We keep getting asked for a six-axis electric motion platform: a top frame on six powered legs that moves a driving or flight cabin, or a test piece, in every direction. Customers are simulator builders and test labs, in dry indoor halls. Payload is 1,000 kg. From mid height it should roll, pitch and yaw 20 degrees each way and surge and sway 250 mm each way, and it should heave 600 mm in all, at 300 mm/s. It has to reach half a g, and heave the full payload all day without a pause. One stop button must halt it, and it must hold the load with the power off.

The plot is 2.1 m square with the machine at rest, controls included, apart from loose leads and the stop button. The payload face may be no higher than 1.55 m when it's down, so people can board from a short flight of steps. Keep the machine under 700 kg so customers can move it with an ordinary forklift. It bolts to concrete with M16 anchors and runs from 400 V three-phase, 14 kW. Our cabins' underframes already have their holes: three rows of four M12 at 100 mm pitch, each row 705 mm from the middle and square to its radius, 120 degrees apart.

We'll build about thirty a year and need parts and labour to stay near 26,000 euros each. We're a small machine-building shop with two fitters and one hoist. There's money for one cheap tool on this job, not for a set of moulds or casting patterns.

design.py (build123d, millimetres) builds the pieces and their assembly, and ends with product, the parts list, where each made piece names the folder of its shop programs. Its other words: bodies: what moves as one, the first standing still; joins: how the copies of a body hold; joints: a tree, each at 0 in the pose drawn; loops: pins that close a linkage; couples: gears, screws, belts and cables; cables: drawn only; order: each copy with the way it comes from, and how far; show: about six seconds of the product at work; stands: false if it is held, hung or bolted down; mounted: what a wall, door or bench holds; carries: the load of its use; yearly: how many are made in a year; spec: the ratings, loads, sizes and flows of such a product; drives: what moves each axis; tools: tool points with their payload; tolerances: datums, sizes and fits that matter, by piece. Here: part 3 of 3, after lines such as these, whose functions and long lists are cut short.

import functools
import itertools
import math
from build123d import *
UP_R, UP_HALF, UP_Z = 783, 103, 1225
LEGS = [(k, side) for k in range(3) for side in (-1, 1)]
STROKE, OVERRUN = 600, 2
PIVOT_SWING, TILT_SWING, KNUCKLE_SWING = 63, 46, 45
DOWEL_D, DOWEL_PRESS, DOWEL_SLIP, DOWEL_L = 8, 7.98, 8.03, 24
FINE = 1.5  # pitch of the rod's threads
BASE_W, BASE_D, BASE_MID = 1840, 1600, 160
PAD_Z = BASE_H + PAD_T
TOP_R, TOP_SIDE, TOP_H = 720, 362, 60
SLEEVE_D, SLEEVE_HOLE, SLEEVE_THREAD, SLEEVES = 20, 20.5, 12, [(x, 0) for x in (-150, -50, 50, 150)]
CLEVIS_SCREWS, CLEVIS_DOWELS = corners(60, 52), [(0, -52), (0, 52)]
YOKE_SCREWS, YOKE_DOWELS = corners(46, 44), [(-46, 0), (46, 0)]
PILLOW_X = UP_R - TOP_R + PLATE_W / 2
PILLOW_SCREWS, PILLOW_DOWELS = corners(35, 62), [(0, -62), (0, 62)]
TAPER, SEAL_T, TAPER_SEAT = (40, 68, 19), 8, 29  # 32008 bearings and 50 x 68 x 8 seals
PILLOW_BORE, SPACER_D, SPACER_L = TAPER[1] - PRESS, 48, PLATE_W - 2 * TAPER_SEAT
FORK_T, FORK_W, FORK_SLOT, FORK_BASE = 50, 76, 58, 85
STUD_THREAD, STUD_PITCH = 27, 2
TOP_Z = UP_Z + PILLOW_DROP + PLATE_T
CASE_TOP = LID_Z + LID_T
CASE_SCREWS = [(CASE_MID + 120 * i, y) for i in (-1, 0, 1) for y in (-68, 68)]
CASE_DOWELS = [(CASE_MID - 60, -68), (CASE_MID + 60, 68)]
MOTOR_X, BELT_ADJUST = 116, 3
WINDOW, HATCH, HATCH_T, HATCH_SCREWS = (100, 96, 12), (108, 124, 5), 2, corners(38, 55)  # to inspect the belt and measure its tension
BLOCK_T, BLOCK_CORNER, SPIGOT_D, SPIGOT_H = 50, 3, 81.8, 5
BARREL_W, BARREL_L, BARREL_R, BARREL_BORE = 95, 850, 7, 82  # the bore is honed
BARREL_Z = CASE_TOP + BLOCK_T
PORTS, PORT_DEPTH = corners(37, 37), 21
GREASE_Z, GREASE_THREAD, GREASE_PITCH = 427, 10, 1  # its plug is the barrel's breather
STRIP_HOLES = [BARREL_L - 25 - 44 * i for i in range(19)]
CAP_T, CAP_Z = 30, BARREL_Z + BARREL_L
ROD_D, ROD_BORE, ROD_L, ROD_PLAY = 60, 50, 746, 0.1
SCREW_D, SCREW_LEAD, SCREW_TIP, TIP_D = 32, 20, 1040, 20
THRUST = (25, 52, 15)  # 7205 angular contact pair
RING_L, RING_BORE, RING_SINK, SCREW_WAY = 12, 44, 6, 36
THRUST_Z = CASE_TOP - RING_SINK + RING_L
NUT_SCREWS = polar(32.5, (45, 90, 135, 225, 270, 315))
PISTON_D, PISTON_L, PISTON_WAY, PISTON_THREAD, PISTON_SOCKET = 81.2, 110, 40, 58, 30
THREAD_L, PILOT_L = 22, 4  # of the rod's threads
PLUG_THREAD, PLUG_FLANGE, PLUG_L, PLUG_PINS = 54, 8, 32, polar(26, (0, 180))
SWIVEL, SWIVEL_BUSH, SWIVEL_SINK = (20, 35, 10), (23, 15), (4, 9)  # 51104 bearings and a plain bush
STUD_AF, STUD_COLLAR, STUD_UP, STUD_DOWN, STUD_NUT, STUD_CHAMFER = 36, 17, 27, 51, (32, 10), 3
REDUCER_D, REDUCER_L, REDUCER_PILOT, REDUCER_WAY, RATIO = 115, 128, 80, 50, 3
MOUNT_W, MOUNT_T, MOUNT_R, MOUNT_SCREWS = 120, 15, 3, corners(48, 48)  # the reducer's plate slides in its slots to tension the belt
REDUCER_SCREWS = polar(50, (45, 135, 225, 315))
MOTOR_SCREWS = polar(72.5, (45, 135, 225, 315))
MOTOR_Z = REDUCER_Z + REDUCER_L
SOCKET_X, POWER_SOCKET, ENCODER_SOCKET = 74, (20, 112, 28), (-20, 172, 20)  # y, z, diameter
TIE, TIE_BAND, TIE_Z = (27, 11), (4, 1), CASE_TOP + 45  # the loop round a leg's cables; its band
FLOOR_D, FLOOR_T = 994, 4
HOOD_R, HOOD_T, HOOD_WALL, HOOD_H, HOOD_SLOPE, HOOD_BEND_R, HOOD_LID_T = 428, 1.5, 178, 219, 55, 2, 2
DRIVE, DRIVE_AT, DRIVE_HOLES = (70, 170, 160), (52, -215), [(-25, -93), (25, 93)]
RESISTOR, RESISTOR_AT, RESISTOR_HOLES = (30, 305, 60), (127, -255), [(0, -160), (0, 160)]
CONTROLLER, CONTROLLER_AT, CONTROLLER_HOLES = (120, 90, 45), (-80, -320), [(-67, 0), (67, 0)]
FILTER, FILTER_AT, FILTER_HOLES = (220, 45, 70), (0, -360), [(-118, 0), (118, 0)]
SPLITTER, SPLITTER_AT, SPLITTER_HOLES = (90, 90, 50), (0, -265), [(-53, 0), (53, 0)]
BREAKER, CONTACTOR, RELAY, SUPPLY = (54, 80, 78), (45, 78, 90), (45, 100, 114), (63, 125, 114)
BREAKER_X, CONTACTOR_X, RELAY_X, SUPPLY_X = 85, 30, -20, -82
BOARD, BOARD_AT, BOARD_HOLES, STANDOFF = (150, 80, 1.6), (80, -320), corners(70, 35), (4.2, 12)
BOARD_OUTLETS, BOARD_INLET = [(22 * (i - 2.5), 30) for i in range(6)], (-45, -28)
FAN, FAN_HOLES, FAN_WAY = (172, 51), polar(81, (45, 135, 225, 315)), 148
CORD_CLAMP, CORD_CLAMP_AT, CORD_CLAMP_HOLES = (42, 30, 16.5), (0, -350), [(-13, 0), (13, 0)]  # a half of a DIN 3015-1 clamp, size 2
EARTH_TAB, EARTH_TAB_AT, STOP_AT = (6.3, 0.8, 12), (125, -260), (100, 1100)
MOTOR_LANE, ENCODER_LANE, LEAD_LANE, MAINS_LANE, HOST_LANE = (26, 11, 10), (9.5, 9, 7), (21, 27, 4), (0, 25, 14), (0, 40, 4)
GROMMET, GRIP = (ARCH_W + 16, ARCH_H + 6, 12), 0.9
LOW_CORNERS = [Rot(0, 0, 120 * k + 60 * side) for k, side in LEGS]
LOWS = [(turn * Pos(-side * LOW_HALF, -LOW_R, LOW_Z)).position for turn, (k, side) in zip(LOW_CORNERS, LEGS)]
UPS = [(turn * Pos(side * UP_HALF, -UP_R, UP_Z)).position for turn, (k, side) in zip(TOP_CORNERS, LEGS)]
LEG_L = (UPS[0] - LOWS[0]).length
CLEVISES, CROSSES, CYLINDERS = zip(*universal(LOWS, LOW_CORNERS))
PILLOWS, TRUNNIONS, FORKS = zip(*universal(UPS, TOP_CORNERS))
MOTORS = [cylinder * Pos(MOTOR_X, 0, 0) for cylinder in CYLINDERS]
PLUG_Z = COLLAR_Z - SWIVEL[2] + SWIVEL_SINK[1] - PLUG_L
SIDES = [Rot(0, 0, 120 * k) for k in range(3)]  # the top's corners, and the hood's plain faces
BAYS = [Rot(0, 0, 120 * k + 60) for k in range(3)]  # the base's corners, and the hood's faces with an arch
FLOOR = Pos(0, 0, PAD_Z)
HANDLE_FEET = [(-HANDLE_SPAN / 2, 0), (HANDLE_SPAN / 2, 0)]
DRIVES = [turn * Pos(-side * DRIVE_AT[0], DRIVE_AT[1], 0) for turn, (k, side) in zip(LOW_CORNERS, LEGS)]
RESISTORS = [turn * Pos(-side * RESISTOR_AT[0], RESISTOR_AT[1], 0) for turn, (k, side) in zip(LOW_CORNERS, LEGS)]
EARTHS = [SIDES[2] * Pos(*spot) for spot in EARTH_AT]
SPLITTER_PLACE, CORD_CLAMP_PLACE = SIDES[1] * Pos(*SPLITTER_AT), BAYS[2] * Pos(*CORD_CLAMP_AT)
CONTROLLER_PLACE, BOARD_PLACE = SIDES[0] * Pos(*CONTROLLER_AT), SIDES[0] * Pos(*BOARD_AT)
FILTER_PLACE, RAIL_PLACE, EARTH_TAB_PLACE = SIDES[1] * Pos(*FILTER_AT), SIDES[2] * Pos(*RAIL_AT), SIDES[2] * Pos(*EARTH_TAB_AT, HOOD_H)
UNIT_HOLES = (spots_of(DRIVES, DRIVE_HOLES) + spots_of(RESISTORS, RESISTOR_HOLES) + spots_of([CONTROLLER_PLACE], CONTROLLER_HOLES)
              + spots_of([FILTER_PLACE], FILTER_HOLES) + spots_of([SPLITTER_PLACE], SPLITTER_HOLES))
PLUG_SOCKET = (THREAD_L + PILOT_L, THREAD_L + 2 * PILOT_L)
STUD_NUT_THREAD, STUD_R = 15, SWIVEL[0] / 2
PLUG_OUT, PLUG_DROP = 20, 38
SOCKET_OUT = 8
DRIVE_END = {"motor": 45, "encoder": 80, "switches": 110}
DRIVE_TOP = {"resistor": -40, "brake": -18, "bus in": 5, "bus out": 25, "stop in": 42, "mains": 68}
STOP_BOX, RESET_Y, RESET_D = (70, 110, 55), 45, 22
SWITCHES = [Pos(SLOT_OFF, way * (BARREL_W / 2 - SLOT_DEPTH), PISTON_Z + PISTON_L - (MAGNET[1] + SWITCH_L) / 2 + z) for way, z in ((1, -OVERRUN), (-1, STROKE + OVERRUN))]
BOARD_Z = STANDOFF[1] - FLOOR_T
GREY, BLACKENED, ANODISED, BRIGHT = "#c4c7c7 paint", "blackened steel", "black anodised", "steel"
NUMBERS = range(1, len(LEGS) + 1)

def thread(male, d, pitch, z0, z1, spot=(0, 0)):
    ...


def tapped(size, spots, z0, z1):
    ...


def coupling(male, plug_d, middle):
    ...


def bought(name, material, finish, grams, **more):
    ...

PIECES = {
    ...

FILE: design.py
    "Screw pulley": bought("timing pulley HTD 8M, 32 teeth, 30 wide, flanged, bore 20 with keyway", "aluminium", "aluminium", 500),
    "Reducer pulley": bought("timing pulley HTD 8M, 32 teeth, 30 wide, without flanges, bore 25 with keyway", "aluminium", "aluminium", 460),
    "Belt": bought("timing belt HTD 488-8M-30, 8 mm pitch", "rubber", "black rubber", 85),
    "Screw key": bought("parallel key DIN 6885 A 6x6x36", "steel", BRIGHT, 10),
    "Reducer key": bought("parallel key DIN 6885 A 8x7x36", "steel", BRIGHT, 15),
    "Screw locknut": bought("precision locknut M25x1.5", "steel", BLACKENED, 55, threads=[thread(False, THRUST[0], FINE, 0, RING_L)]),
    "Swivel locknut": bought("precision locknut M20x1", "steel", BLACKENED, 35, threads=[thread(False, SWIVEL[0], 1, 0, STUD_NUT[1])]),
    "Screw bearing outer ring": bought("angular contact ball bearing 7205 B 2RS, sealed, 25x52x15", "steel", BRIGHT, 75),
    "Screw bearing inner ring": bought("angular contact ball bearing 7205 B 2RS, sealed, 25x52x15", "steel", BRIGHT, 55),
    "Trunnion bearing cup": bought("tapered roller bearing 32008 X, 40x68x19", "steel", BRIGHT, 100),
    "Trunnion bearing cone": bought("tapered roller bearing 32008 X, 40x68x19", "steel", BRIGHT, 175),
    "Swivel bearing housing washer": bought("thrust ball bearing 51104, 20x35x10", "steel", BRIGHT, 19),
    "Swivel bearing shaft washer": bought("thrust ball bearing 51104, 20x35x10", "steel", BRIGHT, 19),
    "Swivel bush": bought("PTFE-lined wrapped bush 20x23x15", "bronze", "bronze", 12),
    "Clevis needle bearing": bought("drawn cup needle bearing HK3022, 30x37x22", "steel", BRIGHT, 42),
    "Clevis seal": bought("shaft lip seal 30x40x7 NBR", "rubber NBR", "black rubber", 10),
    **{name: bought("drawn cup needle bearing HK2018 RS, sealed, 20x26x18", "steel", BRIGHT, 25) for name in ("Yoke needle bearing", "Fork needle bearing")},
    "Clevis thrust washer": bought("PTFE-lined thrust washer 30x54x1.5", "bronze", "dark grey paint", 17),
    **{name: bought("PTFE-lined thrust washer 20x38x1.5", "bronze", "dark grey paint", 9) for name in ("Yoke thrust washer", "Fork thrust washer")},
    "Trunnion circlip": bought("retaining ring for bores DIN 472 68x2.5, circlip", "spring steel", BLACKENED, 19, flexible=True),
    "Trunnion seal": bought("shaft lip seal 50x68x8 NBR", "rubber NBR", "black rubber", 30),
    "Screw seal": bought("shaft lip seal 32x45x7 NBR", "rubber NBR", "black rubber", 13),
    "Rod bush": bought("PTFE-lined wrapped bush 60x65x25", "bronze", "bronze", 92),
    "Rod wiper": bought("metal-cased rod wiper seal 60x68x7, polyurethane", "TPU", "black rubber", 20),
    "Guide band": bought("PTFE-bronze guide tape 15 x 1.5", "PTFE", "brown plastic", 16, flexible=True),
    "Grease nipple": bought("funnel grease nipple DIN 3405 A M6", "steel", "zinc steel", 2, threads=[thread(True, 6, 1, 0, -6)]),
    "Breather plug": bought("flush breather plug M10x1 taper, with sintered filter and hexagon socket", "steel", BLACKENED, 3, threads=[thread(True, GREASE_THREAD, GREASE_PITCH, 0, -6)]),
    "Limit switch": bought("magnetic limit switch for 4 mm C-slot, 24 V, with clamp screw and lead", "PA6", "black plastic", 3),
    "Power plug": bought("keyed circular elbow plug, 6 pins, 500 V 20 A, with coupling nut", "aluminium", "black paint", 110, threads=[coupling(False, POWER_SOCKET[2], (0, 0, 0))]),
    "Encoder plug": bought("keyed circular elbow plug, 7 pins, 5 V, with coupling nut", "aluminium", "black paint", 50, threads=[coupling(False, ENCODER_SOCKET[2], (0, 0, 0))]),
    "Handle": bought("bridge handle, 84 centres, M6 inserts", "PA6-GF30", "black plastic", 45, threads=tapped(6, HANDLE_FEET, 0, 13)),
    "Servo drive": bought("servo drive 400 V 2 kW, 8.4 A rated, 21 A peak, EtherCAT, quick-stop input, two-channel safe torque off", "aluminium", "dark grey plastic", 1700),
    "Braking resistor": bought("aluminium-housed braking resistor 100 ohm 500 W with thermal cut-out", "aluminium", "aluminium", 1000),
    "Motion controller": bought("six-axis motion controller 24 V 8 W, Ethernet and EtherCAT", "aluminium", "black paint", 550),
    "Mains filter": bought("three-phase mains filter 480 V 36 A", "aluminium", "aluminium", 1100),
    "Distribution block": bought("covered four-pole distribution block 400 V 40 A", "PA6 V0", "grey plastic", 350),
    "DIN rail": bought("top-hat rail EN 60715, 35 x 7.5, 270 long", "steel", "zinc steel", 90),
    "Circuit breaker": bought("three-pole circuit breaker and main switch 400 V C32, with rail clip", "PA6 V0", "white plastic", 360),
    "Contactor": bought("three-pole contactor 400 V 32 A, 24 V coil, mirror contact, suppressor and rail clip", "PA6 V0", "grey plastic", 500),
    "Safety relay": bought("two-channel safety relay 24 V, two instant and two delayed 8 A contacts (0.5 s), monitored reset, with rail clip", "PA6 V0", "yellow plastic", 360),
    "Power supply": bought("power supply 400 V to 24 V 10 A 240 W, with rail clip", "aluminium", "aluminium", 1000),
    "Fan": bought("fan 172 x 51, 24 V 24 W, 400 m3/h", "aluminium", "black paint", 780),
    "Cord clamp": bought("half of a cable clamp DIN 3015-1, size 2, for 14 mm", "PA6", "black plastic", 18),
    "Cable tie": bought("cable tie 4 x 150", "PA6", "white plastic", 1, flexible=True),
    "Earth lug": bought("ring terminal M6, 4 mm2", "copper", "tin", 3),
    "Earth lock washer": bought("toothed lock washer DIN 6797 A6.4", "spring steel", "zinc steel", 0.4),
    "Floor lock washer": bought("toothed lock washer DIN 6797 A8.4", "spring steel", "zinc steel", 0.7),
    "Hood earth tab": bought("weld-on earth tab 6.3 x 0.8", "mild steel", "copper", 1),
    "Emergency stop button": bought("two-channel emergency stop button in a box for two buttons, 24 V", "PC", "yellow plastic", 280,
                                    threads=[thread(False, RESET_D, 1, STOP_BOX[2], STOP_BOX[2] - 10, (0, RESET_Y))]),
    "Reset button": bought("push button 22 mm, 24 V, normally open", "PC", "blue plastic", 30, threads=[thread(True, RESET_D, 1, 0, -10)]),
}
PIECES["Yoke pin cap"]["folder"] = PIECES["Fork pin cap"]["folder"] = "pin_cap"
PIECES["Piston"]["threads"] = [thread(False, PISTON_THREAD, FINE, PISTON_L, PISTON_L - PISTON_SOCKET + PILOT_L)]
PIECES["Rod"]["threads"] = [thread(True, PISTON_THREAD, FINE, PILOT_L + 1, PISTON_SOCKET - 3), thread(False, PLUG_THREAD, FINE, ROD_L, ROD_L - PLUG_SOCKET[0])]
PIECES["Rod plug"]["threads"] = [thread(True, PLUG_THREAD, FINE, 0, PLUG_L - PLUG_FLANGE - 4)]
PIECES["Swivel stud"]["threads"] = [thread(True, STUD_THREAD, STUD_PITCH, STUD_COLLAR + STUD_UP, STUD_COLLAR + 4), thread(True, SWIVEL[0], 1, -STUD_DOWN, STUD_NUT_THREAD - STUD_DOWN)]
PIECES["Rod fork"]["threads"] = [thread(False, STUD_THREAD, STUD_PITCH, -FORK_BASE, -FORK_SLOT)]

# Copies of a piece in each leg, where there is more than one
IN_A_LEG = {"Clevis screw": len(CLEVIS_SCREWS), "Yoke screw": len(YOKE_SCREWS), "Case screw": len(CASE_SCREWS), "Tie screw": len(PORTS), "Cap screw": len(PORTS),
            "Strip screw, thread lock": len(STRIP_HOLES), "Reducer screw": len(REDUCER_SCREWS), "Plate screw": len(MOUNT_SCREWS), "Plate washer": len(MOUNT_SCREWS),
            "Motor screw": len(MOTOR_SCREWS), "Nut screw": len(NUT_SCREWS),
            "Pillow screw, thread lock": len(PILLOW_SCREWS), "Hatch screw": len(HATCH_SCREWS), "Case dowel": 2 * len(CASE_DOWELS), "End washer": 3, "End screw, thread lock": 3,
            **dict.fromkeys(("Clevis dowel", "Clevis needle bearing", "Clevis seal", "Clevis thrust washer", "Yoke thrust washer", "Yoke needle bearing", "Yoke dowel", "Screw bearing outer ring",
                             "Screw bearing inner ring", "Limit switch", "Guide band", "Magnet", "Swivel bearing housing washer", "Swivel bearing shaft washer",
                             "Fork needle bearing", "Fork thrust washer", "Trunnion bearing cone", "Trunnion bearing cup", "Trunnion circlip", "Trunnion seal", "Pillow dowel"), 2)}


def copies(piece, count, first=1):
    return [f"{piece}-{n}" for n in range(first, first + count)]


def of_leg(n, *pieces):
    """The copies that leg n has of these pieces; (piece, k) is only its k-th."""
    names = []
    for piece in pieces:
        piece, which = piece if isinstance(piece, tuple) else (piece, None)
        count = IN_A_LEG.get(piece, 1)
        own = copies(piece, count, (n - 1) * count + 1)
        names += own if which is None else [own[which]]
    return names

LEG_BODIES = {
    "cross": ["Cross block", "Clevis thrust washer", "Main pin", "Yoke thrust washer", "Yoke pin", "Yoke pin cap", "Yoke pin screw"],
    "cylinder": ["Leg yoke", "Yoke needle bearing", "Yoke dowel", "Case bottom", "Case hatch", "Hatch screw", "Yoke screw", "Case body", "Case dowel", "Case top", "Case screw", "Bearing block", "Bearing ring",
                 "Screw bearing outer ring", "Screw seal", "Lower bumper", "Bumper plate", "Barrel", "Tie screw", "Key strip", "Strip screw, thread lock", "Breather plug", "Limit switch", "Front cap", "Upper bumper",
                 "Rod bush", "Rod wiper", "Cap screw", "Reducer plate", "Plate washer", "Plate screw", "Reducer", "Reducer screw", "Servo motor", "Motor screw", "Power plug", "Encoder plug",
                 "Cable tie", "Belt"],
    "rotor": ["Motor rotor", "Reducer input"],
    "pulley": ["Reducer output", "Reducer key", "Reducer pulley", ("End washer", 0), ("End screw, thread lock", 0)],
    "screw": ["Ball screw", "Screw bearing inner ring", "Screw locknut", "Screw key", "Screw pulley", "Tip guide", *[(piece, k) for piece in ("End washer", "End screw, thread lock") for k in (1, 2)]],
    "rod": ["Ball nut", "Nut screw", "Piston", "Key shoe", "Guide band", "Magnet", "Grease nipple", "Rod", "Rod plug", "Swivel bush", "Swivel bearing housing washer"],
    "fork": ["Swivel stud", "Swivel bearing shaft washer", "Swivel locknut", "Rod fork", "Fork needle bearing"],
    "trunnion": ["Trunnion", "Fork thrust washer", "Fork pin", "Fork pin cap", "Fork pin screw", "Trunnion bearing cone", "Trunnion spacer", "Trunnion cap", "Trunnion screw"],
}
PAYLOAD_SLEEVES = copies("Payload sleeve", 3 * len(SLEEVES))
TOP_FRAME = [*[name for piece in ("Top plate", "Top short rail", "Top long rail", "Top spoke") for name in copies(piece, 3)], *copies("Tube cap", 6), *PAYLOAD_SLEEVES, "Top hub-1", "Top gusset-1"]
BODIES = {"base": ["Base long rail-1"], **{f"{body} {n}": of_leg(n, *pieces) for n in NUMBERS for body, pieces in LEG_BODIES.items()},
          "platform": TOP_FRAME + [name for n in NUMBERS for name in of_leg(n, "Pillow block", "Trunnion circlip", "Trunnion bearing cup", "Trunnion seal", "Pillow dowel", "Pillow screw, thread lock")]}


def point(place, *spot):
    return [round(v, 4) for v in (place * Pos(*spot)).position]


def way(place, *direction):
    return [round(v, 7) for v in (place * Pos(*direction)).position - place.position]


def joined(kind, pairs):
    return [[a, b, kind] for a, b in pairs]


def leg_joins(n):
    fits = {"press": [("Clevis needle bearing", "Base clevis"), ("Clevis seal", "Base clevis"), ("Clevis dowel", "Base clevis"), ("Yoke needle bearing", "Leg yoke"), ("Yoke dowel", "Leg yoke"),
                      ("Case dowel", "Case body"), ("Rod bush", "Front cap"), ("Rod wiper", "Front cap"), ("Swivel bush", "Rod plug"), ("Fork needle bearing", "Rod fork"),
                      ("Screw seal", "Bearing block"), ("Key shoe", "Piston"), ("Trunnion bearing cup", "Pillow block"), ("Trunnion seal", "Pillow block"), ("Pillow dowel", "Pillow block")],
            "glue": [("Lower bumper", "Bearing block"), ("Bumper plate", "Lower bumper"), ("Upper bumper", "Front cap"), ("Magnet", "Piston"),
                     ("Rod", "Piston"), ("Rod plug", "Rod"), ("Swivel stud", "Rod fork")],  # the last three are threads, locked with anaerobic adhesive
            "clamp": [("Limit switch", "Barrel"), ("Motor rotor", "Reducer input")]}
    return [[name, of_leg(n, seat)[0], kind] for kind, pairs in fits.items() for piece, seat in pairs for name in of_leg(n, piece)]


# The rails that each quarter of the base lies between: long rail, side rail
QUARTER_RAILS = [(1, 1), (2, 2), (2, 1), (1, 2)]
WELDS = [  # MIG on the frames, TIG on the hood, and its earth tab by stud gun
    *[(f"Base long rail-{a}", f"Base side rail-{b}") for a, b in QUARTER_RAILS],
    *[(f"{tube_name}-{n}", rail) for tube_name in ("Base diagonal", "Base corner brace") for n, (a, b) in enumerate(QUARTER_RAILS, 1) for rail in (f"Base long rail-{a}", f"Base side rail-{b}")],
    *[pair for n in (1, 2) for pair in (("Base spine-1", f"Base long rail-{n}"), (f"Base cross tube-{n}", "Base spine-1"), (f"Base cross tube-{n}", f"Base side rail-{n}"))],
    *[(f"Joint pad-{pad}", tube_name) for pad, side, quarter in ((1, 1, 1), (3, 2, 4)) for tube_name in ("Base long rail-1", f"Base side rail-{side}", f"Base corner brace-{quarter}")],
    *[("Joint pad-2", tube_name) for tube_name in ("Base long rail-2", "Base spine-1", "Base diagonal-2", "Base diagonal-3")],
    *zip(copies("Anchor lug", 6), ["Base long rail-1"] * 2 + ["Base long rail-2"] * 2 + ["Base side rail-2", "Base side rail-1"]),
    *zip(copies("Floor boss", 6), ["Base spine-1"] * 2 + ["Base cross tube-2", "Base cross tube-1", "Base diagonal-4", "Base diagonal-1"]),
    *[(lug, "Cabinet floor-1") for lug in copies("Hood lug", 6)], ("Hood earth tab-1", "Hood lid-1"),
    *[pair for n in (1, 2, 3) for pair in ((f"Hood panel-{n}", f"Hood cable panel-{n}"), (f"Hood panel-{n % 3 + 1}", f"Hood cable panel-{n}"),
                                           (f"Hood panel-{n}", "Hood lid-1"), (f"Hood cable panel-{n}", "Hood lid-1"))],
    *[pair for n in (1, 2, 3) for pair in ((f"Top short rail-{n}", f"Top plate-{n}"), (f"Tube cap-{2 * n - 1}", f"Top short rail-{n}"), (f"Tube cap-{2 * n}", f"Top short rail-{n}"),
                                           (f"Top spoke-{n}", f"Top short rail-{n}"), (f"Top spoke-{n}", f"Top plate-{n}"), (f"Top spoke-{n}", "Top hub-1"), (f"Top spoke-{n}", "Top gusset-1"),
                                           *[(f"Top long rail-{n}", f"{piece}-{m}") for piece in ("Top short rail", "Top plate") for m in (n, n % 3 + 1)])],
    *[(sleeve, f"Top short rail-{k // len(SLEEVES) + 1}") for k, sleeve in enumerate(PAYLOAD_SLEEVES)],
]
GROMMETS = [*copies("Cable grommet", 2), "Mains grommet-1"]
SWITCHGEAR = ["Contactor-1", "Circuit breaker-1", "Safety relay-1", "Power supply-1"]
JOINS = [*joined("weld", WELDS), *joined("press", [(standoff, "Cabinet floor-1") for standoff in copies("Board standoff", 4)]),
         *joined("clamp", [(unit, "DIN rail-1") for unit in SWITCHGEAR]), *joined("glue", zip(GROMMETS, copies("Grommet strap", 3))),
         *[join for n in NUMBERS for join in leg_joins(n)]]


def hinge(name, on_body, moves, place, axis):
    return {"name": name, "type": "hinge", "on": on_body, "moves": moves, "at": point(place, 0, 0, 0), "axis": way(place, *axis)}


X, Y, Z = (1, 0, 0), (0, 1, 0), (0, 0, 1)


def swing(first, second, axis, limit):
    """The range of a joint that is free to its limit on both sides of square."""
    z = (first.inverse() * second * Pos(*Z)).position
    drawn = math.degrees(math.atan2(-z.Y if axis == X else z.X, z.Z))
    return {"range": [round(end - drawn, 1) for end in (-limit, limit)]}


def leg_joints(n):
    cylinder, motor, fork = CYLINDERS[n - 1], MOTORS[n - 1], FORKS[n - 1]
    return [hinge(f"pivot {n}", "base", f"cross {n}", CLEVISES[n - 1], X) | swing(CLEVISES[n - 1], CROSSES[n - 1], X, PIVOT_SWING),
            hinge(f"tilt {n}", f"cross {n}", f"cylinder {n}", cylinder, Y) | swing(CROSSES[n - 1], cylinder, Y, TILT_SWING),
            {"name": f"leg {n}", "type": "slide", "on": f"cylinder {n}", "moves": f"rod {n}", "at": point(cylinder, 0, 0, CAP_Z), "axis": way(cylinder, *Z), "range": [0, STROKE]},
            hinge(f"screw {n}", f"cylinder {n}", f"screw {n}", cylinder * Pos(0, 0, THRUST_Z + THRUST[2]), Z),
            hinge(f"pulley {n}", f"cylinder {n}", f"pulley {n}", motor * Pos(0, 0, CASE_TOP), Z),
            hinge(f"rotor {n}", f"cylinder {n}", f"rotor {n}", motor * Pos(0, 0, MOTOR_Z), Z),
            hinge(f"swivel {n}", f"rod {n}", f"fork {n}", cylinder * Pos(0, 0, PLUG_Z + PLUG_L / 2), Z),
            hinge(f"knuckle {n}", f"fork {n}", f"trunnion {n}", fork, Y) | swing(fork, TRUNNIONS[n - 1], Y, KNUCKLE_SWING)]


def leg_couples(n):
    """A right-hand screw turns clockwise, seen from above, to push the rod out."""
    return [{"follows": f"screw {n}", "drive": f"leg {n}", "ratio": -360 / SCREW_LEAD, "between": of_leg(n, "Ball screw", "Ball nut"), "unit": True},
            {"follows": f"pulley {n}", "drive": f"screw {n}", "between": of_leg(n, "Reducer pulley", "Screw pulley"), "belt": f"Belt-{n}"},
            {"follows": f"rotor {n}", "drive": f"pulley {n}", "ratio": RATIO, "between": of_leg(n, "Reducer input", "Reducer output"), "unit": True}]


def put(names, direction=None, travel=0):
    return {"put": names, "from": direction, "travel": travel} if direction else {"put": names}


def steered(names, *moves):
    return {"put": names, "path": list(moves)}


def aside(name, steps, direction, travel):
    """Built on the bench, then put in as one."""
    return [{"group": name, "steps": steps}, put([f"@{name}"], direction, travel)]


UP, DOWN = [0, 0, 1], [0, 0, -1]


def one_by_one(names, direction=UP, travel=80):
    return [put([name], direction, travel) for name in names]


def lower_joint_steps(n):
    clevis, cross, leg = CLEVISES[n - 1], CROSSES[n - 1], CYLINDERS[n - 1]
    own = functools.partial(of_leg, n)
    return [*aside(f"clevis {n}", [put(own("Base clevis")),
                                   *[put(own((piece, k)), way(clevis, s, 0, 0), 45) for k, s in enumerate((1, -1)) for piece in ("Clevis needle bearing", "Clevis seal")],
                                   put(own("Clevis dowel"), DOWN, 20)], UP, 30),
            put(own("Clevis screw"), UP, 40), put(own("Cross block"), UP, 90), put(own("Clevis thrust washer"), UP, 80), put(own("Main pin"), way(clevis, -1, 0, 0), 170),
            put(own("Yoke thrust washer"), way(leg, *Z), 60),
            *aside(f"yoke {n}", [put(own("Leg yoke")), *[put(own(("Yoke needle bearing", k)), way(leg, 0, s, 0), 25) for k, s in enumerate((1, -1))],
                                 put(own("Yoke dowel"), way(leg, *Z), 20)], way(leg, *Z), 90),
            put(own("Yoke pin"), way(cross, 0, -1, 0), 115), put(own("Yoke pin cap"), way(cross, *Y), 10), put(own("Yoke pin screw"), way(cross, *Y), 20)]


def cylinder_steps(n):
    # The rod, its plug and the fork are screwed on, not pushed straight
    leg, fork = CYLINDERS[n - 1], FORKS[n - 1]
    own, above, below, inward = functools.partial(of_leg, n), way(leg, *Z), way(leg, 0, 0, -1), way(leg, *X)
    spindle = [put(own("Ball screw", "Ball nut")), put(own("Piston"), above, 830), put(own("Nut screw"), below, 30), put(own("Magnet"), above, 10),
               put(own("Grease nipple"), way(leg, -1, 0, 0), 20), put(own("Key shoe"), inward, 15), {"put": own("Guide band"), "in_place": "wound"}, put(own("Tip guide"), above, 30),
               put(own(("End washer", 2)), above, 10), put(own(("End screw, thread lock", 2)), above, 30), put(own("Rod"), above, 700)]
    barrel = [put(own("Barrel")), put(own("Key strip"), above, BARREL_L), put(own("Strip screw, thread lock"), inward, 20), put(own("Breather plug"), way(leg, -1, 0, 0), 10),
              put(own("Limit switch"), above, BARREL_L)]
    cap = [put(own("Front cap")), put(own("Rod bush"), above, 40), put(own("Rod wiper"), above, 12), put(own("Upper bumper"), below, 10)]
    swivel = [put(own("Rod plug")), put(own("Swivel bush"), above, 30), put(own(("Swivel bearing housing washer", 0), ("Swivel bearing shaft washer", 0)), above, 15),
              put(own("Swivel stud"), above, 60), put(own(("Swivel bearing housing washer", 1), ("Swivel bearing shaft washer", 1)), below, 30), put(own("Swivel locknut"), below, 20)]
    knuckle = [put(own("Rod fork")), *[put(own(("Fork needle bearing", k)), way(fork, 0, s, 0), 25) for k, s in enumerate((1, -1))]]
    gearing = [put(own("Reducer", "Reducer input", "Reducer output")), put(own("Reducer plate"), below, 80), put(own("Reducer screw"), below, 30)]
    clamping = [steered(own((piece, k)), way(leg, 0, 0, rise), way(leg, 0, math.copysign(60, y), 0)) for piece, rise in (("Plate washer", 3), ("Plate screw", 38)) for k, (x, y) in enumerate(MOUNT_SCREWS)]
    # To change the belt, the top is propped and the cylinder lifted off its case by the six case screws; the belt slides off the plain pulley.
    belt = [put(own("Screw pulley", "Reducer pulley")), {"put": own("Belt"), "in_place": "wound"}]  # the belt is endless, and is laid round both pulleys
    bench = [put(own("Bearing block")), put(own("Screw seal"), below, 50), *[put(own(("Screw bearing outer ring", k), ("Screw bearing inner ring", k)), below, 45) for k in (1, 0)],
             put(own("Lower bumper"), above, 10), put(own("Bumper plate"), above, 10), *aside(f"spindle {n}", spindle, above, 160), put(own("Screw locknut"), below, 75), put(own("Bearing ring"), below, 75),
             *aside(f"barrel {n}", barrel, above, 920), put(own("Case top"), below, 70), put(own("Tie screw"), below, 90),
             *aside(f"front cap {n}", cap, above, 90), put(own("Cap screw"), above, 50), *aside(f"swivel {n}", swivel, above, 55), *aside(f"rod fork {n}", knuckle, above, 35),
             *aside(f"gearing {n}", gearing, above, 70), *clamping, put(own("Screw key", "Reducer key"), inward, 8),
             *aside(f"belt drive {n}", belt, below, 60), put(own(("End washer", 0), ("End washer", 1)), below, 10), put(own(("End screw, thread lock", 0), ("End screw, thread lock", 1)), below, 30),
             put(own("Servo motor", "Motor rotor"), above, 60), put(own("Motor screw"), above, 220), put(own("Power plug", "Encoder plug"), inward, 20)]
    body = [put(own("Case body")), put(own(("Case dowel", 0), ("Case dowel", 1)), below, 20), put(own(("Case dowel", 2), ("Case dowel", 3)), above, 20)]
    bottom = [put(own("Case bottom")), put(own("Case hatch"), below, 10), put(own("Hatch screw"), below, 15)]
    return [*aside(f"case bottom {n}", bottom, above, 20), put(own("Yoke screw"), above, 40), *aside(f"case body {n}", body, above, 20),
            *aside(f"electric cylinder {n}", bench, above, 70),
            *[steered(own("Case screw")[k::2], way(leg, 0, 0, 102), way(leg, 0, 100 * s, 0)) for k, s in enumerate((-1, 1))]]


def upper_joint_steps(n):
    pillow, fork = PILLOWS[n - 1], FORKS[n - 1]
    own, inward, outward = functools.partial(of_leg, n), way(pillow, *X), way(pillow, -1, 0, 0)
    inner, outer = ([put(own(("Trunnion bearing cup", k), ("Trunnion bearing cone", k)), side, 35), put(own(("Trunnion seal", k)), side, 12)] for k, side in enumerate((inward, outward)))
    bench = [put(own("Pillow block")), put(own("Pillow dowel"), UP, 20), *[put(own(("Trunnion circlip", k)), side, 40) for k, side in enumerate((inward, outward))],
             *inner, put(own("Trunnion spacer"), outward, 90), *outer,
             put(own("Trunnion"), outward, 105), put(own("Trunnion cap"), inward, 15), put(own("Trunnion screw"), inward, 45), put(own("Fork thrust washer"), outward, 50)]
    return [*aside(f"pillow {n}", bench, way(fork, *Z), 70), put(own("Fork pin"), way(fork, *Y), 80), put(own("Fork pin cap"), way(fork, 0, -1, 0), 10),
            put(own("Fork pin screw"), way(fork, 0, -1, 0), 20)]


ORDER = [
    put(["Base long rail-1"]), *one_by_one([*copies("Base side rail", 2), "Base long rail-2", "Base spine-1", *copies("Base cross tube", 2)]),
    *[put(copies(piece, count), UP, 80) for piece, count in (("Base diagonal", 4), ("Base corner brace", 4), ("Anchor lug", 6), ("Joint pad", 3), ("Floor boss", 6))],
    *aside("floor", [put(["Cabinet floor-1"]), put(copies("Hood lug", 6), UP, 20), put(copies("Board standoff", 4), DOWN, 20)], UP, 30),
    put(copies("Floor lock washer", 6), UP, 10), put(copies("Floor screw", 6), UP, 25), put(["DIN rail-1"], UP, 20), put(copies("Rail screw", 2), UP, 20),
    *[put([unit], way(RAIL_PLACE, s, 0, 0), travel) for unit, s, travel in zip(SWITCHGEAR, (1, 1, -1, -1), (130, 80, 140, 100))],
    put([*copies("Servo drive", 6), *copies("Braking resistor", 6), "Motion controller-1", "Mains filter-1", "Distribution block-1", "Brake board-1"], UP, 180),
    put(["Fan-1", "Cord clamp-1", *copies("Earth lug", 3)], UP, 180), put(["Cord clamp-2", *copies("Earth lock washer", 3)], UP, 180),
    *[step for n, rubber in enumerate(GROMMETS, 1) for step in aside(f"cable entry {n}", [put([rubber]), put([f"Grommet strap-{n}"], UP, 70)], UP, 70)],
    put([*copies("Unit screw", len(UNIT_HOLES)), *copies("Board screw", 4), *copies("Earth screw", 3), *copies("Fan screw", 4), *copies("Strap screw", 6), *copies("Cord clamp screw", 2)], UP, 180),
    *aside("hood", [put(["Hood lid-1"]), put(["Hood earth tab-1"], DOWN, 20),
                    *[put([f"{panel}-{n}"], way(turns[n - 1], 0, -1, -1), 60) for n in (1, 2, 3) for panel, turns in (("Hood panel", SIDES), ("Hood cable panel", BAYS))],
                    put(copies("Handle", 4), UP, 20), put(copies("Handle screw", 8), DOWN, 20)], UP, 240),
    *[put(copies("Hood screw", 2, 2 * n - 1), way(turn, 0, -1, 0), 20) for n, turn in enumerate(SIDES, 1)],
    put(["Emergency stop button-1"], UP, 100), put(["Reset button-1"], UP, 40),
    *[step for n in (*NUMBERS[::2], *NUMBERS[1::2]) for step in lower_joint_steps(n)],
    # Each leg leans in a cradle of the maker's assembly stand, which also holds its pillow block level, until the top frame is bolted on.
    *[step for n in NUMBERS for step in cylinder_steps(n)],
    *[step for n in NUMBERS for step in upper_joint_steps(n)],
    *aside("top frame", [put(["Top gusset-1"]), put(["Top hub-1"], UP, 80), *[put(copies(piece, count), UP, 80) for piece, count in (("Top spoke", 3), ("Top short rail", 3), ("Tube cap", 6), ("Top long rail", 3))],
                         put(PAYLOAD_SLEEVES, UP, 80), put(copies("Top plate", 3), DOWN, 30)], UP, 30),
    *[steered([screw], [0, 0, -38], way(PILLOWS[n - 1], math.copysign(150, x), 0, 0)) for n in NUMBERS for screw, (x, y) in zip(of_leg(n, "Pillow screw, thread lock"), PILLOW_SCREWS)],
    {"put": copies("Cable tie", len(LEGS)), "in_place": "tied"},
]


def pose(x=0, y=0, z=0, roll=0, pitch=0, yaw=0):
    """The strokes that hold the top in this pose."""
    moved = Pos(x, y, UP_Z + z) * Rot(roll, pitch, yaw) * Pos(0, 0, -UP_Z)
    return {f"leg {n}": round(((moved * Pos(upper)).position - lower).length - LEG_L, 1) for n, lower, upper in zip(NUMBERS, LOWS, UPS)}


MID_HEAVE, PAYLOAD = 340, 1000
SHOW = [{"move": pose(**place), "seconds": 1} for place in (
    {"z": MID_HEAVE}, {"z": MID_HEAVE, "pitch": 25}, {"z": MID_HEAVE, "roll": -25}, {"z": MID_HEAVE, "yaw": 25}, {"z": MID_HEAVE, "x": -300},
    {"z": 660}, {"z": MID_HEAVE, "y": 300}, {})]

# ---------------------------------------------------------------- cables
BLACK, PALE, ORANGE, BLUE, GREEN, RED = "black rubber", "#d9d2df plastic", "orange plastic", "blue plastic", "green plastic", "red plastic"
BEND = 4.2  # radius of a bend, in diameters
MAINS_D, STOP_D, LEAD_D = MAINS_LANE[2], HOST_LANE[2], 1.1  # LEAD_D: each core of a switch's twin lead
# The foot of a leg's loops, in its bay: beside the lane, from the middle, above the lane
LOOP_LOW = {"motor": (80, -690, -35), "encoder": (90, -710, -25), "switches": (90, -725, -40)}
# The spare lengths that lie in the base: the mains cord in two rings, the host's cable in a hank
COIL_AT, COIL_R, COIL_TURNS = (85, -655), (68, 85), 3
STOP_COIL_AT, STOP_COIL_R, STOP_TURNS = (290, 1140), 70, 8  # enough lead to carry the stop button clear of the machine
HANK_AT, HANK_R, HANK_TURNS, HANK_FAN = (-360, -530, 12), 45, 9, 62


def spot(place, *xyz):
    return (place * Pos(*xyz)).position


def heading(place, xyz, direction):
    return spot(place, *xyz), Vector(way(place, *direction)).normalized()


def run(d, *turns):
    """Points and directions along straight lengths with a round bend at each turn."""
    ways = [(b - a).normalized() for a, b in itertools.pairwise(turns)]
    points = [(turns[0], ways[0])]
    for turn, (a, b) in zip(turns[1:], itertools.pairwise(ways)):
        back = BEND * d * math.tan(math.radians(a.get_angle(b)) / 2)
        points += [(turn - a * back, a), (turn + b * back, b)]
    return [*points, (turns[-1], ways[-1])]


def coil(radius, z0, rise, place=BAYS[2] * Pos(*COIL_AT), turns=COIL_TURNS):
    """Clockwise turns that start and end on the -x side of their place."""
    quarters = [place * Pos(0, 0, z0 + rise * i / 4) * Rot(0, 0, -90 * i) for i in range(4 * turns + 1)]
    return [heading(quarter, (-radius, 0, 0), (0, 2 * math.pi * radius, rise)) for quarter in quarters]


def hank():
    """Loops that are tied at the floor and fan out from there."""
    steps = 4 * HANK_TURNS
    leans = [HANK_FAN * (1 - 2 * i / steps) for i in range(steps)]
    return [heading(Pos(*HANK_AT) * Pos(lean / 2.5, 0) * Rot(0, lean, 0) * Rot(0, 0, -25) * Pos(0, 0, HANK_R) * Rot(-90 * i, 0, 0), (0, 0, -HANK_R), (0, -1, 0)) for i, lean in enumerate(leans)][:-1]


def cable(d, finish, on_base, leg=None, on_leg=()):
    stations = [(f"cylinder {leg}", station) for station in on_leg] + [("base", station) for station in on_base]
    return {"d": d, "finish": finish, "through": [[body, [round(v, 2) for v in place], [round(v, 4) for v in direction]] for body, (place, direction) in stations]}


def leg_cables(n):
    """They hang in a slack loop from the motor to the arch."""
    leg, bay, drive, side = CYLINDERS[n - 1], FLOOR * LOW_CORNERS[n - 1], FLOOR * DRIVES[n - 1], -LEGS[n - 1][1]
    plug_x, loop_z = MOTOR_X + SOCKET_X + PLUG_OUT, TIE_Z - 5

    def to_drive(lane, socket, dx=0, dz=0):
        x, z = side * (lane[0] + dx), lane[1] + dz
        beside, out, above = LOOP_LOW[socket]
        low = heading(bay, (x + side * beside, out, z + above), (-side, 0, -0.2))
        arch = [heading(bay, (x, y, z), Y) for y in (-FLOOR_D / 2, GROMMET[2] + 3 - HOOD_R)]
        return [low, *arch, heading(drive, (side * dx, -DRIVE[1] / 2 - SOCKET_OUT, DRIVE_END[socket] + dz), Y)]

    def from_plug(lane, y, z, d):
        """Down the motor and through the tie."""
        tied = math.copysign(TIE[0] - lane[2], y) / 2
        return [heading(leg, (plug_x, *place), (0, 0, -1)) for place in ((y, MOTOR_Z + z - PLUG_DROP), (tied, TIE_Z + 10), (tied, loop_z))]

    def from_switch(switch, core):
        """Down the barrel's slot, then past the gearbox."""
        x, y, z = switch.position + Vector(core, 0, 0)
        wide, across = math.copysign(REDUCER_D / 2 + 4, y), BARREL_Z + 15 + core
        turns = [(x, y, z), (x, y, BARREL_Z + 40), (x, wide, across), (MOTOR_X + 40, wide, across), (plug_x + core, y / 40, across), (plug_x + core, y / 40, loop_z)]
        return run(2 * LEAD_D, *[spot(leg, *turn) for turn in turns])

    return [cable(MOTOR_LANE[2], BLACK, to_drive(MOTOR_LANE, "motor"), n, from_plug(MOTOR_LANE, *POWER_SOCKET)),
            cable(ENCODER_LANE[2], BLACK, to_drive(ENCODER_LANE, "encoder"), n, from_plug(ENCODER_LANE, *ENCODER_SOCKET)),
            *[cable(LEAD_D, BLACK, to_drive(LEAD_LANE, "switches", dx, core), n, from_switch(switch, core))
              for switch, dx in zip(SWITCHES, (-LEAD_D, LEAD_D)) for core in (-LEAD_D / 2, LEAD_D / 2)]]


def at_level(level, *spots):
    return [Vector(place.X, place.Y, PAD_Z + level) for place in spots]


def hop(d, finish, level, *spots):
    """Up from the first terminal, across the cabinet at a level, and down into the last."""
    return cable(d, finish, run(d, spots[0], *at_level(level, *spots), spots[-1]))


def on_drive(n, socket, x=0):
    return spot(FLOOR * DRIVES[n - 1], x, DRIVE_TOP[socket], DRIVE[2] + SOCKET_OUT)


def terminal(place, size, x, y):
    return spot(FLOOR * place, x, y, size[2])


def on_rail(unit_x, size, x, y):
    return terminal(RAIL_PLACE, size, unit_x + x, y)


def on_board(x, y):
    return spot(FLOOR * BOARD_PLACE, x, y, BOARD_Z + BOARD[2])


def on_fan(x):
    return spot(FLOOR * SIDES[2], x, 6 - FAN[0] / 2, FAN[1])


def on_earth(k):
    return spot(FLOOR * EARTHS[k], 21, 0, 5.8)


def aisle(k, x, y=-100):
    """In the gap between the drives of two bays."""
    return spot(SIDES[k], x, y, 0)


def through_arch(k, lane, d, level, *spots):
    """In at the arch of a bay, up, across, and down into a terminal."""
    bay, (x, z, _) = FLOOR * BAYS[k], lane
    foot = spot(bay, x, GROMMET[2] + 3 + BEND * d - HOOD_R, z)
    return run(d, spot(bay, x, -FLOOR_D / 2, z), foot, *at_level(level, foot, *spots), spots[-1])


def through_clamp(level, terminal_spot):
    """The mains cord: in at the arch, through its clamp, up between two drives and across to the breaker."""
    bay, (x, z, d), (_, y), (_, length, high) = FLOOR * BAYS[2], MAINS_LANE, CORD_CLAMP_AT, CORD_CLAMP
    foot = spot(bay, x, y + length / 2 + BEND * d + 2, high)
    arch = [heading(bay, (x, along, z), Y) for along in (-FLOOR_D / 2, GROMMET[2] + 3 - HOOD_R)]
    return [*arch, *run(d, spot(bay, x, y - length / 2, high), foot, *at_level(level, foot, terminal_spot), terminal_spot)]


on_breaker, on_contactor, on_relay, on_supply = (functools.partial(on_rail, x, size) for x, size in
                                                 ((BREAKER_X, BREAKER), (CONTACTOR_X, CONTACTOR), (RELAY_X, RELAY), (SUPPLY_X, SUPPLY)))
on_controller, on_filter, on_splitter = (functools.partial(terminal, place, size) for place, size in ((CONTROLLER_PLACE, CONTROLLER), (FILTER_PLACE, FILTER), (SPLITTER_PLACE, SPLITTER)))
STOP_WAY = [heading(Pos(*STOP_AT), (STOP_BOX[0] / 2, 0, 20), X), *coil(STOP_COIL_R, 0, STOP_D, Pos(*STOP_COIL_AT) * Rot(0, 0, 180), STOP_TURNS)[2:],
            *[heading(Location(), (x, y, 62), (-0.3, -1, 0)) for x, y in ((335, 955), (250, 640))], heading(FLOOR * BAYS[1], (-70, -570, 60), (1, 0.4, 0))]
CORD_END, EARTH_TAB_END = on_breaker(0, -31) + Vector(0, 0, 16), spot(FLOOR * EARTH_TAB_PLACE, 0, 0, -EARTH_TAB[2])

# 400 V three-phase, 21 A with all motors at their rating; their peak would draw 31 A, but the controller limits the sum to 14 kW: mains cord 4 x 4, wired to the site's isolator and held by the cord clamp
#   -> breaker C32 -> filter -> contactor -> distribution block -> six drives, 4 x 2.5 each.
#   Breaker and contactor have their line terminals on the outer shoulder and their load terminals on the inner one.
# Each drive has a braking resistor of 500 W, whose cable also brings back its thermal cut-out; heaving the full payload without a pause puts 260 W into it.
# Earth: the cord's core leaves the sheath above the breaker, with a spare loop, for a screw of its own in the floor. Two more screws lead on to the
#   distribution block, and so to the drives and motors, and to the hood. Toothed washers under the floor's screws bond the base.
# 24 V, 10 A: power supply, fed by 4 x 2.5 from the breaker's load side -> controller 0.4 A; fan 1 A; safety relay and contactor coil 0.4 A; brake board 5.4 A, fused at 8 A.
# Each motor (6.6 A, limited to 10 A): its drive, by a cable of 4 x 1.5 with a brake pair. Each encoder (5 V) and limit switch (24 V): its drive's inputs.
# Each brake (24 V, 0.9 A): a channel of the brake board, switched by its drive's brake output, and on through the motor cable. A suppressor in series
#   with each freewheel diode lets the brake close in about 40 ms.
# Stop button: two channels to the safety relay, stop category 1. Its instant contacts tell the controller and the drives' quick-stop chain: the legs stop
#   under power within 20 mm and the brakes close. After 0.5 s one delayed contact drops the first channel of safe torque off and the contactor, the other
#   the second channel and the brake board's supply. The controller opens the same circuit if a drive trips, a limit switch opens or a pose is out of bounds.
# Reset button: in the stop button's lead, in series with the contactor's mirror contact; nothing starts again until it is pressed.
# Host: Ethernet to the controller; EtherCAT, in green cables, from there through the six drives.
# Inside the cabinet the cables are drawn without their plugs, ferrules and ties
CABLES = [
    *[lead for n in NUMBERS for lead in leg_cables(n)],
    cable(MAINS_D, BLACK, [*coil(COIL_R[0], (COIL_TURNS + 0.5) * MAINS_D, -MAINS_D)[:-1], *coil(COIL_R[1], MAINS_D / 2, MAINS_D),
                           *through_clamp(198, on_breaker(0, -31))]),
    cable(HOST_LANE[2], PALE, [*hank(), heading(FLOOR * BAYS[2], (55, -555, 40), (-1, 0.3, -0.3)), *through_arch(2, HOST_LANE, HOST_LANE[2], 135, on_controller(-45, 0))]),
    cable(STOP_D, BLACK, [*STOP_WAY, *through_arch(1, HOST_LANE, STOP_D, 180, on_relay(0, 0))]),
    cable(4, GREEN, run(4, CORD_END, *at_level(CORD_END.Z - PAD_Z, aisle(2, 135, -310), aisle(2, 195, -335), on_earth(0)), on_earth(0))),
    hop(4, GREEN, 100, on_earth(2), aisle(2, 25, -130), aisle(1, 0, -110), on_splitter(38, 38)),
    cable(4, GREEN, run(4, on_earth(1), *at_level(115, on_earth(1), aisle(2, 215, -285), EARTH_TAB_END), EARTH_TAB_END)),
    hop(11, BLACK, 130, on_breaker(0, 31), aisle(2, 10), aisle(1, -10), on_filter(-90, 0)),
    hop(11, BLACK, 145, on_filter(90, 0), aisle(1, 20, -110), aisle(2, -20, -110), on_contactor(-2, -31)),
    hop(11, BLACK, 160, on_contactor(10, 31), aisle(2, 0, -120), aisle(1, 0, -120), on_splitter(0, 30)),
    hop(9, BLACK, 160, on_breaker(-20, 31), on_supply(15, -52)),
    *[hop(9, BLACK, 206, on_splitter(14 * (n - 3.5), -10), on_drive(n, "mains")) for n in NUMBERS],
    *[hop(6, BLACK, 195, on_drive(n, "resistor"), terminal(place, RESISTOR, 0, 120)) for n, place in zip(NUMBERS, RESISTORS)],
    *[hop(5, ORANGE, 212, on_board(*BOARD_OUTLETS[outlet]), on_drive(n, "brake")) for n, outlet in zip(NUMBERS, (0, 5, 4, 3, 2, 1))],
    hop(5, GREEN, 191, on_controller(-20, 30), on_drive(1, "bus in")),
    *[hop(5, GREEN, 191, on_drive(n, "bus out"), on_drive(n + 1, "bus in")) for n in NUMBERS[:-1]],
    hop(4, BLUE, 186, on_relay(5, 44), on_drive(6, "stop in", -8)),
    *[hop(4, BLUE, 186, on_drive(n + 1, "stop in", 8), on_drive(n, "stop in", -8)) for n in NUMBERS[:-1]],
    hop(5, BLUE, 140, on_supply(-10, 30), on_relay(0, 28)),
    hop(4, BLUE, 135, on_relay(0, -28), on_contactor(8, -31)),
    hop(4, BLUE, 142, on_relay(-12, -42), on_contactor(-12, -31)),
    hop(4, BLUE, 166, on_relay(15, 44), aisle(2, 8, -110), aisle(0, -5, -110), on_controller(45, 35)),
    hop(6, BLUE, 172, on_relay(-5, 44), aisle(2, -5, -85), aisle(0, -12, -85), aisle(0, -12, -270), on_board(*BOARD_INLET)),
    hop(5, BLUE, 177, on_supply(20, 52), aisle(2, 0), aisle(0, -20), on_controller(20, 30)),
    *[hop(1.6, finish, 125, on_supply(x, 52), on_fan(x)) for finish, x in ((RED, -2), (BLACK, 2))],
]

MOTOR_TORQUE, MOTOR_RPM, EFFICIENCY = 9.55, 3000, 0.85  # the rated thrust holds to 222 mm/s; at full speed 2 kW give 5.1 kN
THRUST_RATED = round(MOTOR_TORQUE * RATIO * 2 * math.pi * EFFICIENCY / (SCREW_LEAD / 1000))
THRUST_PEAK = round(1.5 * THRUST_RATED)  # the drives limit the torque to this, for the belt's sake
LEG_SPEED = round(MOTOR_RPM / 60 / RATIO * SCREW_LEAD)
product = {
    "name": "Six-axis Stewart motion platform",
    "yearly": 30,
    "pieces": PIECES,
    "bodies": BODIES,
    "joins": JOINS,
    "joints": [*[joint for n in NUMBERS for joint in leg_joints(n)], hinge("trunnion 1", "trunnion 1", "platform", PILLOWS[0] * Pos(PILLOW_X, 0), X)],
    "loops": [{"between": [f"trunnion {n}", "platform"], "at": point(PILLOWS[n - 1], PILLOW_X + end * (SPACER_L + TAPER[2]) / 2, 0, 0), "axis": way(PILLOWS[n - 1], *X)}
              for n in NUMBERS[1:] for end in (-1, 1)],
    "couples": [couple for n in NUMBERS for couple in leg_couples(n)],
    "drives": [{"joint": f"leg {n}", "by": of_leg(n, "Servo motor", "Motor rotor"), "rated": THRUST_RATED, "peak": THRUST_PEAK, "speed": LEG_SPEED, "brake": True} for n in NUMBERS],
    # The tool point is the middle of the face that the payload is bolted to.
    "tools": [{"on": "Top hub-1", "at": [0, 0, TOP_Z + TOP_H], "payload_kg": PAYLOAD}],
    "carries": [{"on": copies("Top short rail", 3) + copies("Top long rail", 3), "newtons": round(9.81 * PAYLOAD)}],
    "tolerances": {name: {"features": [{"at": [x, y, 5], "d": d, "position": 0.025} for x, y in spots]} for name, d, spots in (
        ("Case bottom", DOWEL_SLIP, CASE_DOWELS + YOKE_DOWELS), ("Case body", DOWEL_PRESS, CASE_DOWELS), ("Case top", DOWEL_SLIP, CASE_DOWELS))}
    | {"Barrel": {"datums": [[(BARREL_W + BARREL_BORE) / 4, 0, 0], [-BARREL_BORE / 2, 0, SPIGOT_H]], "features": [{"at": [0, 0, BARREL_L / 2], "d": BARREL_BORE, "size": "H9", "ra": 0.8}]}},
    "cables": CABLES,
    "order": ORDER,
    "show": SHOW,
    "stands": False,
    "mounted": copies("Anchor lug", 6),
    "spec": {"size": [BASE_W, None, TOP_Z + TOP_H], "grams": 620000, "volts": 400, "watts": 14000, "mates": [[PAYLOAD_SLEEVES[0], f"M{SLEEVE_THREAD}"]],
             "loads": [{"on": "Top hub-1", "newtons": round(1.5 * 9.81 * PAYLOAD), "way": DOWN}]},
}
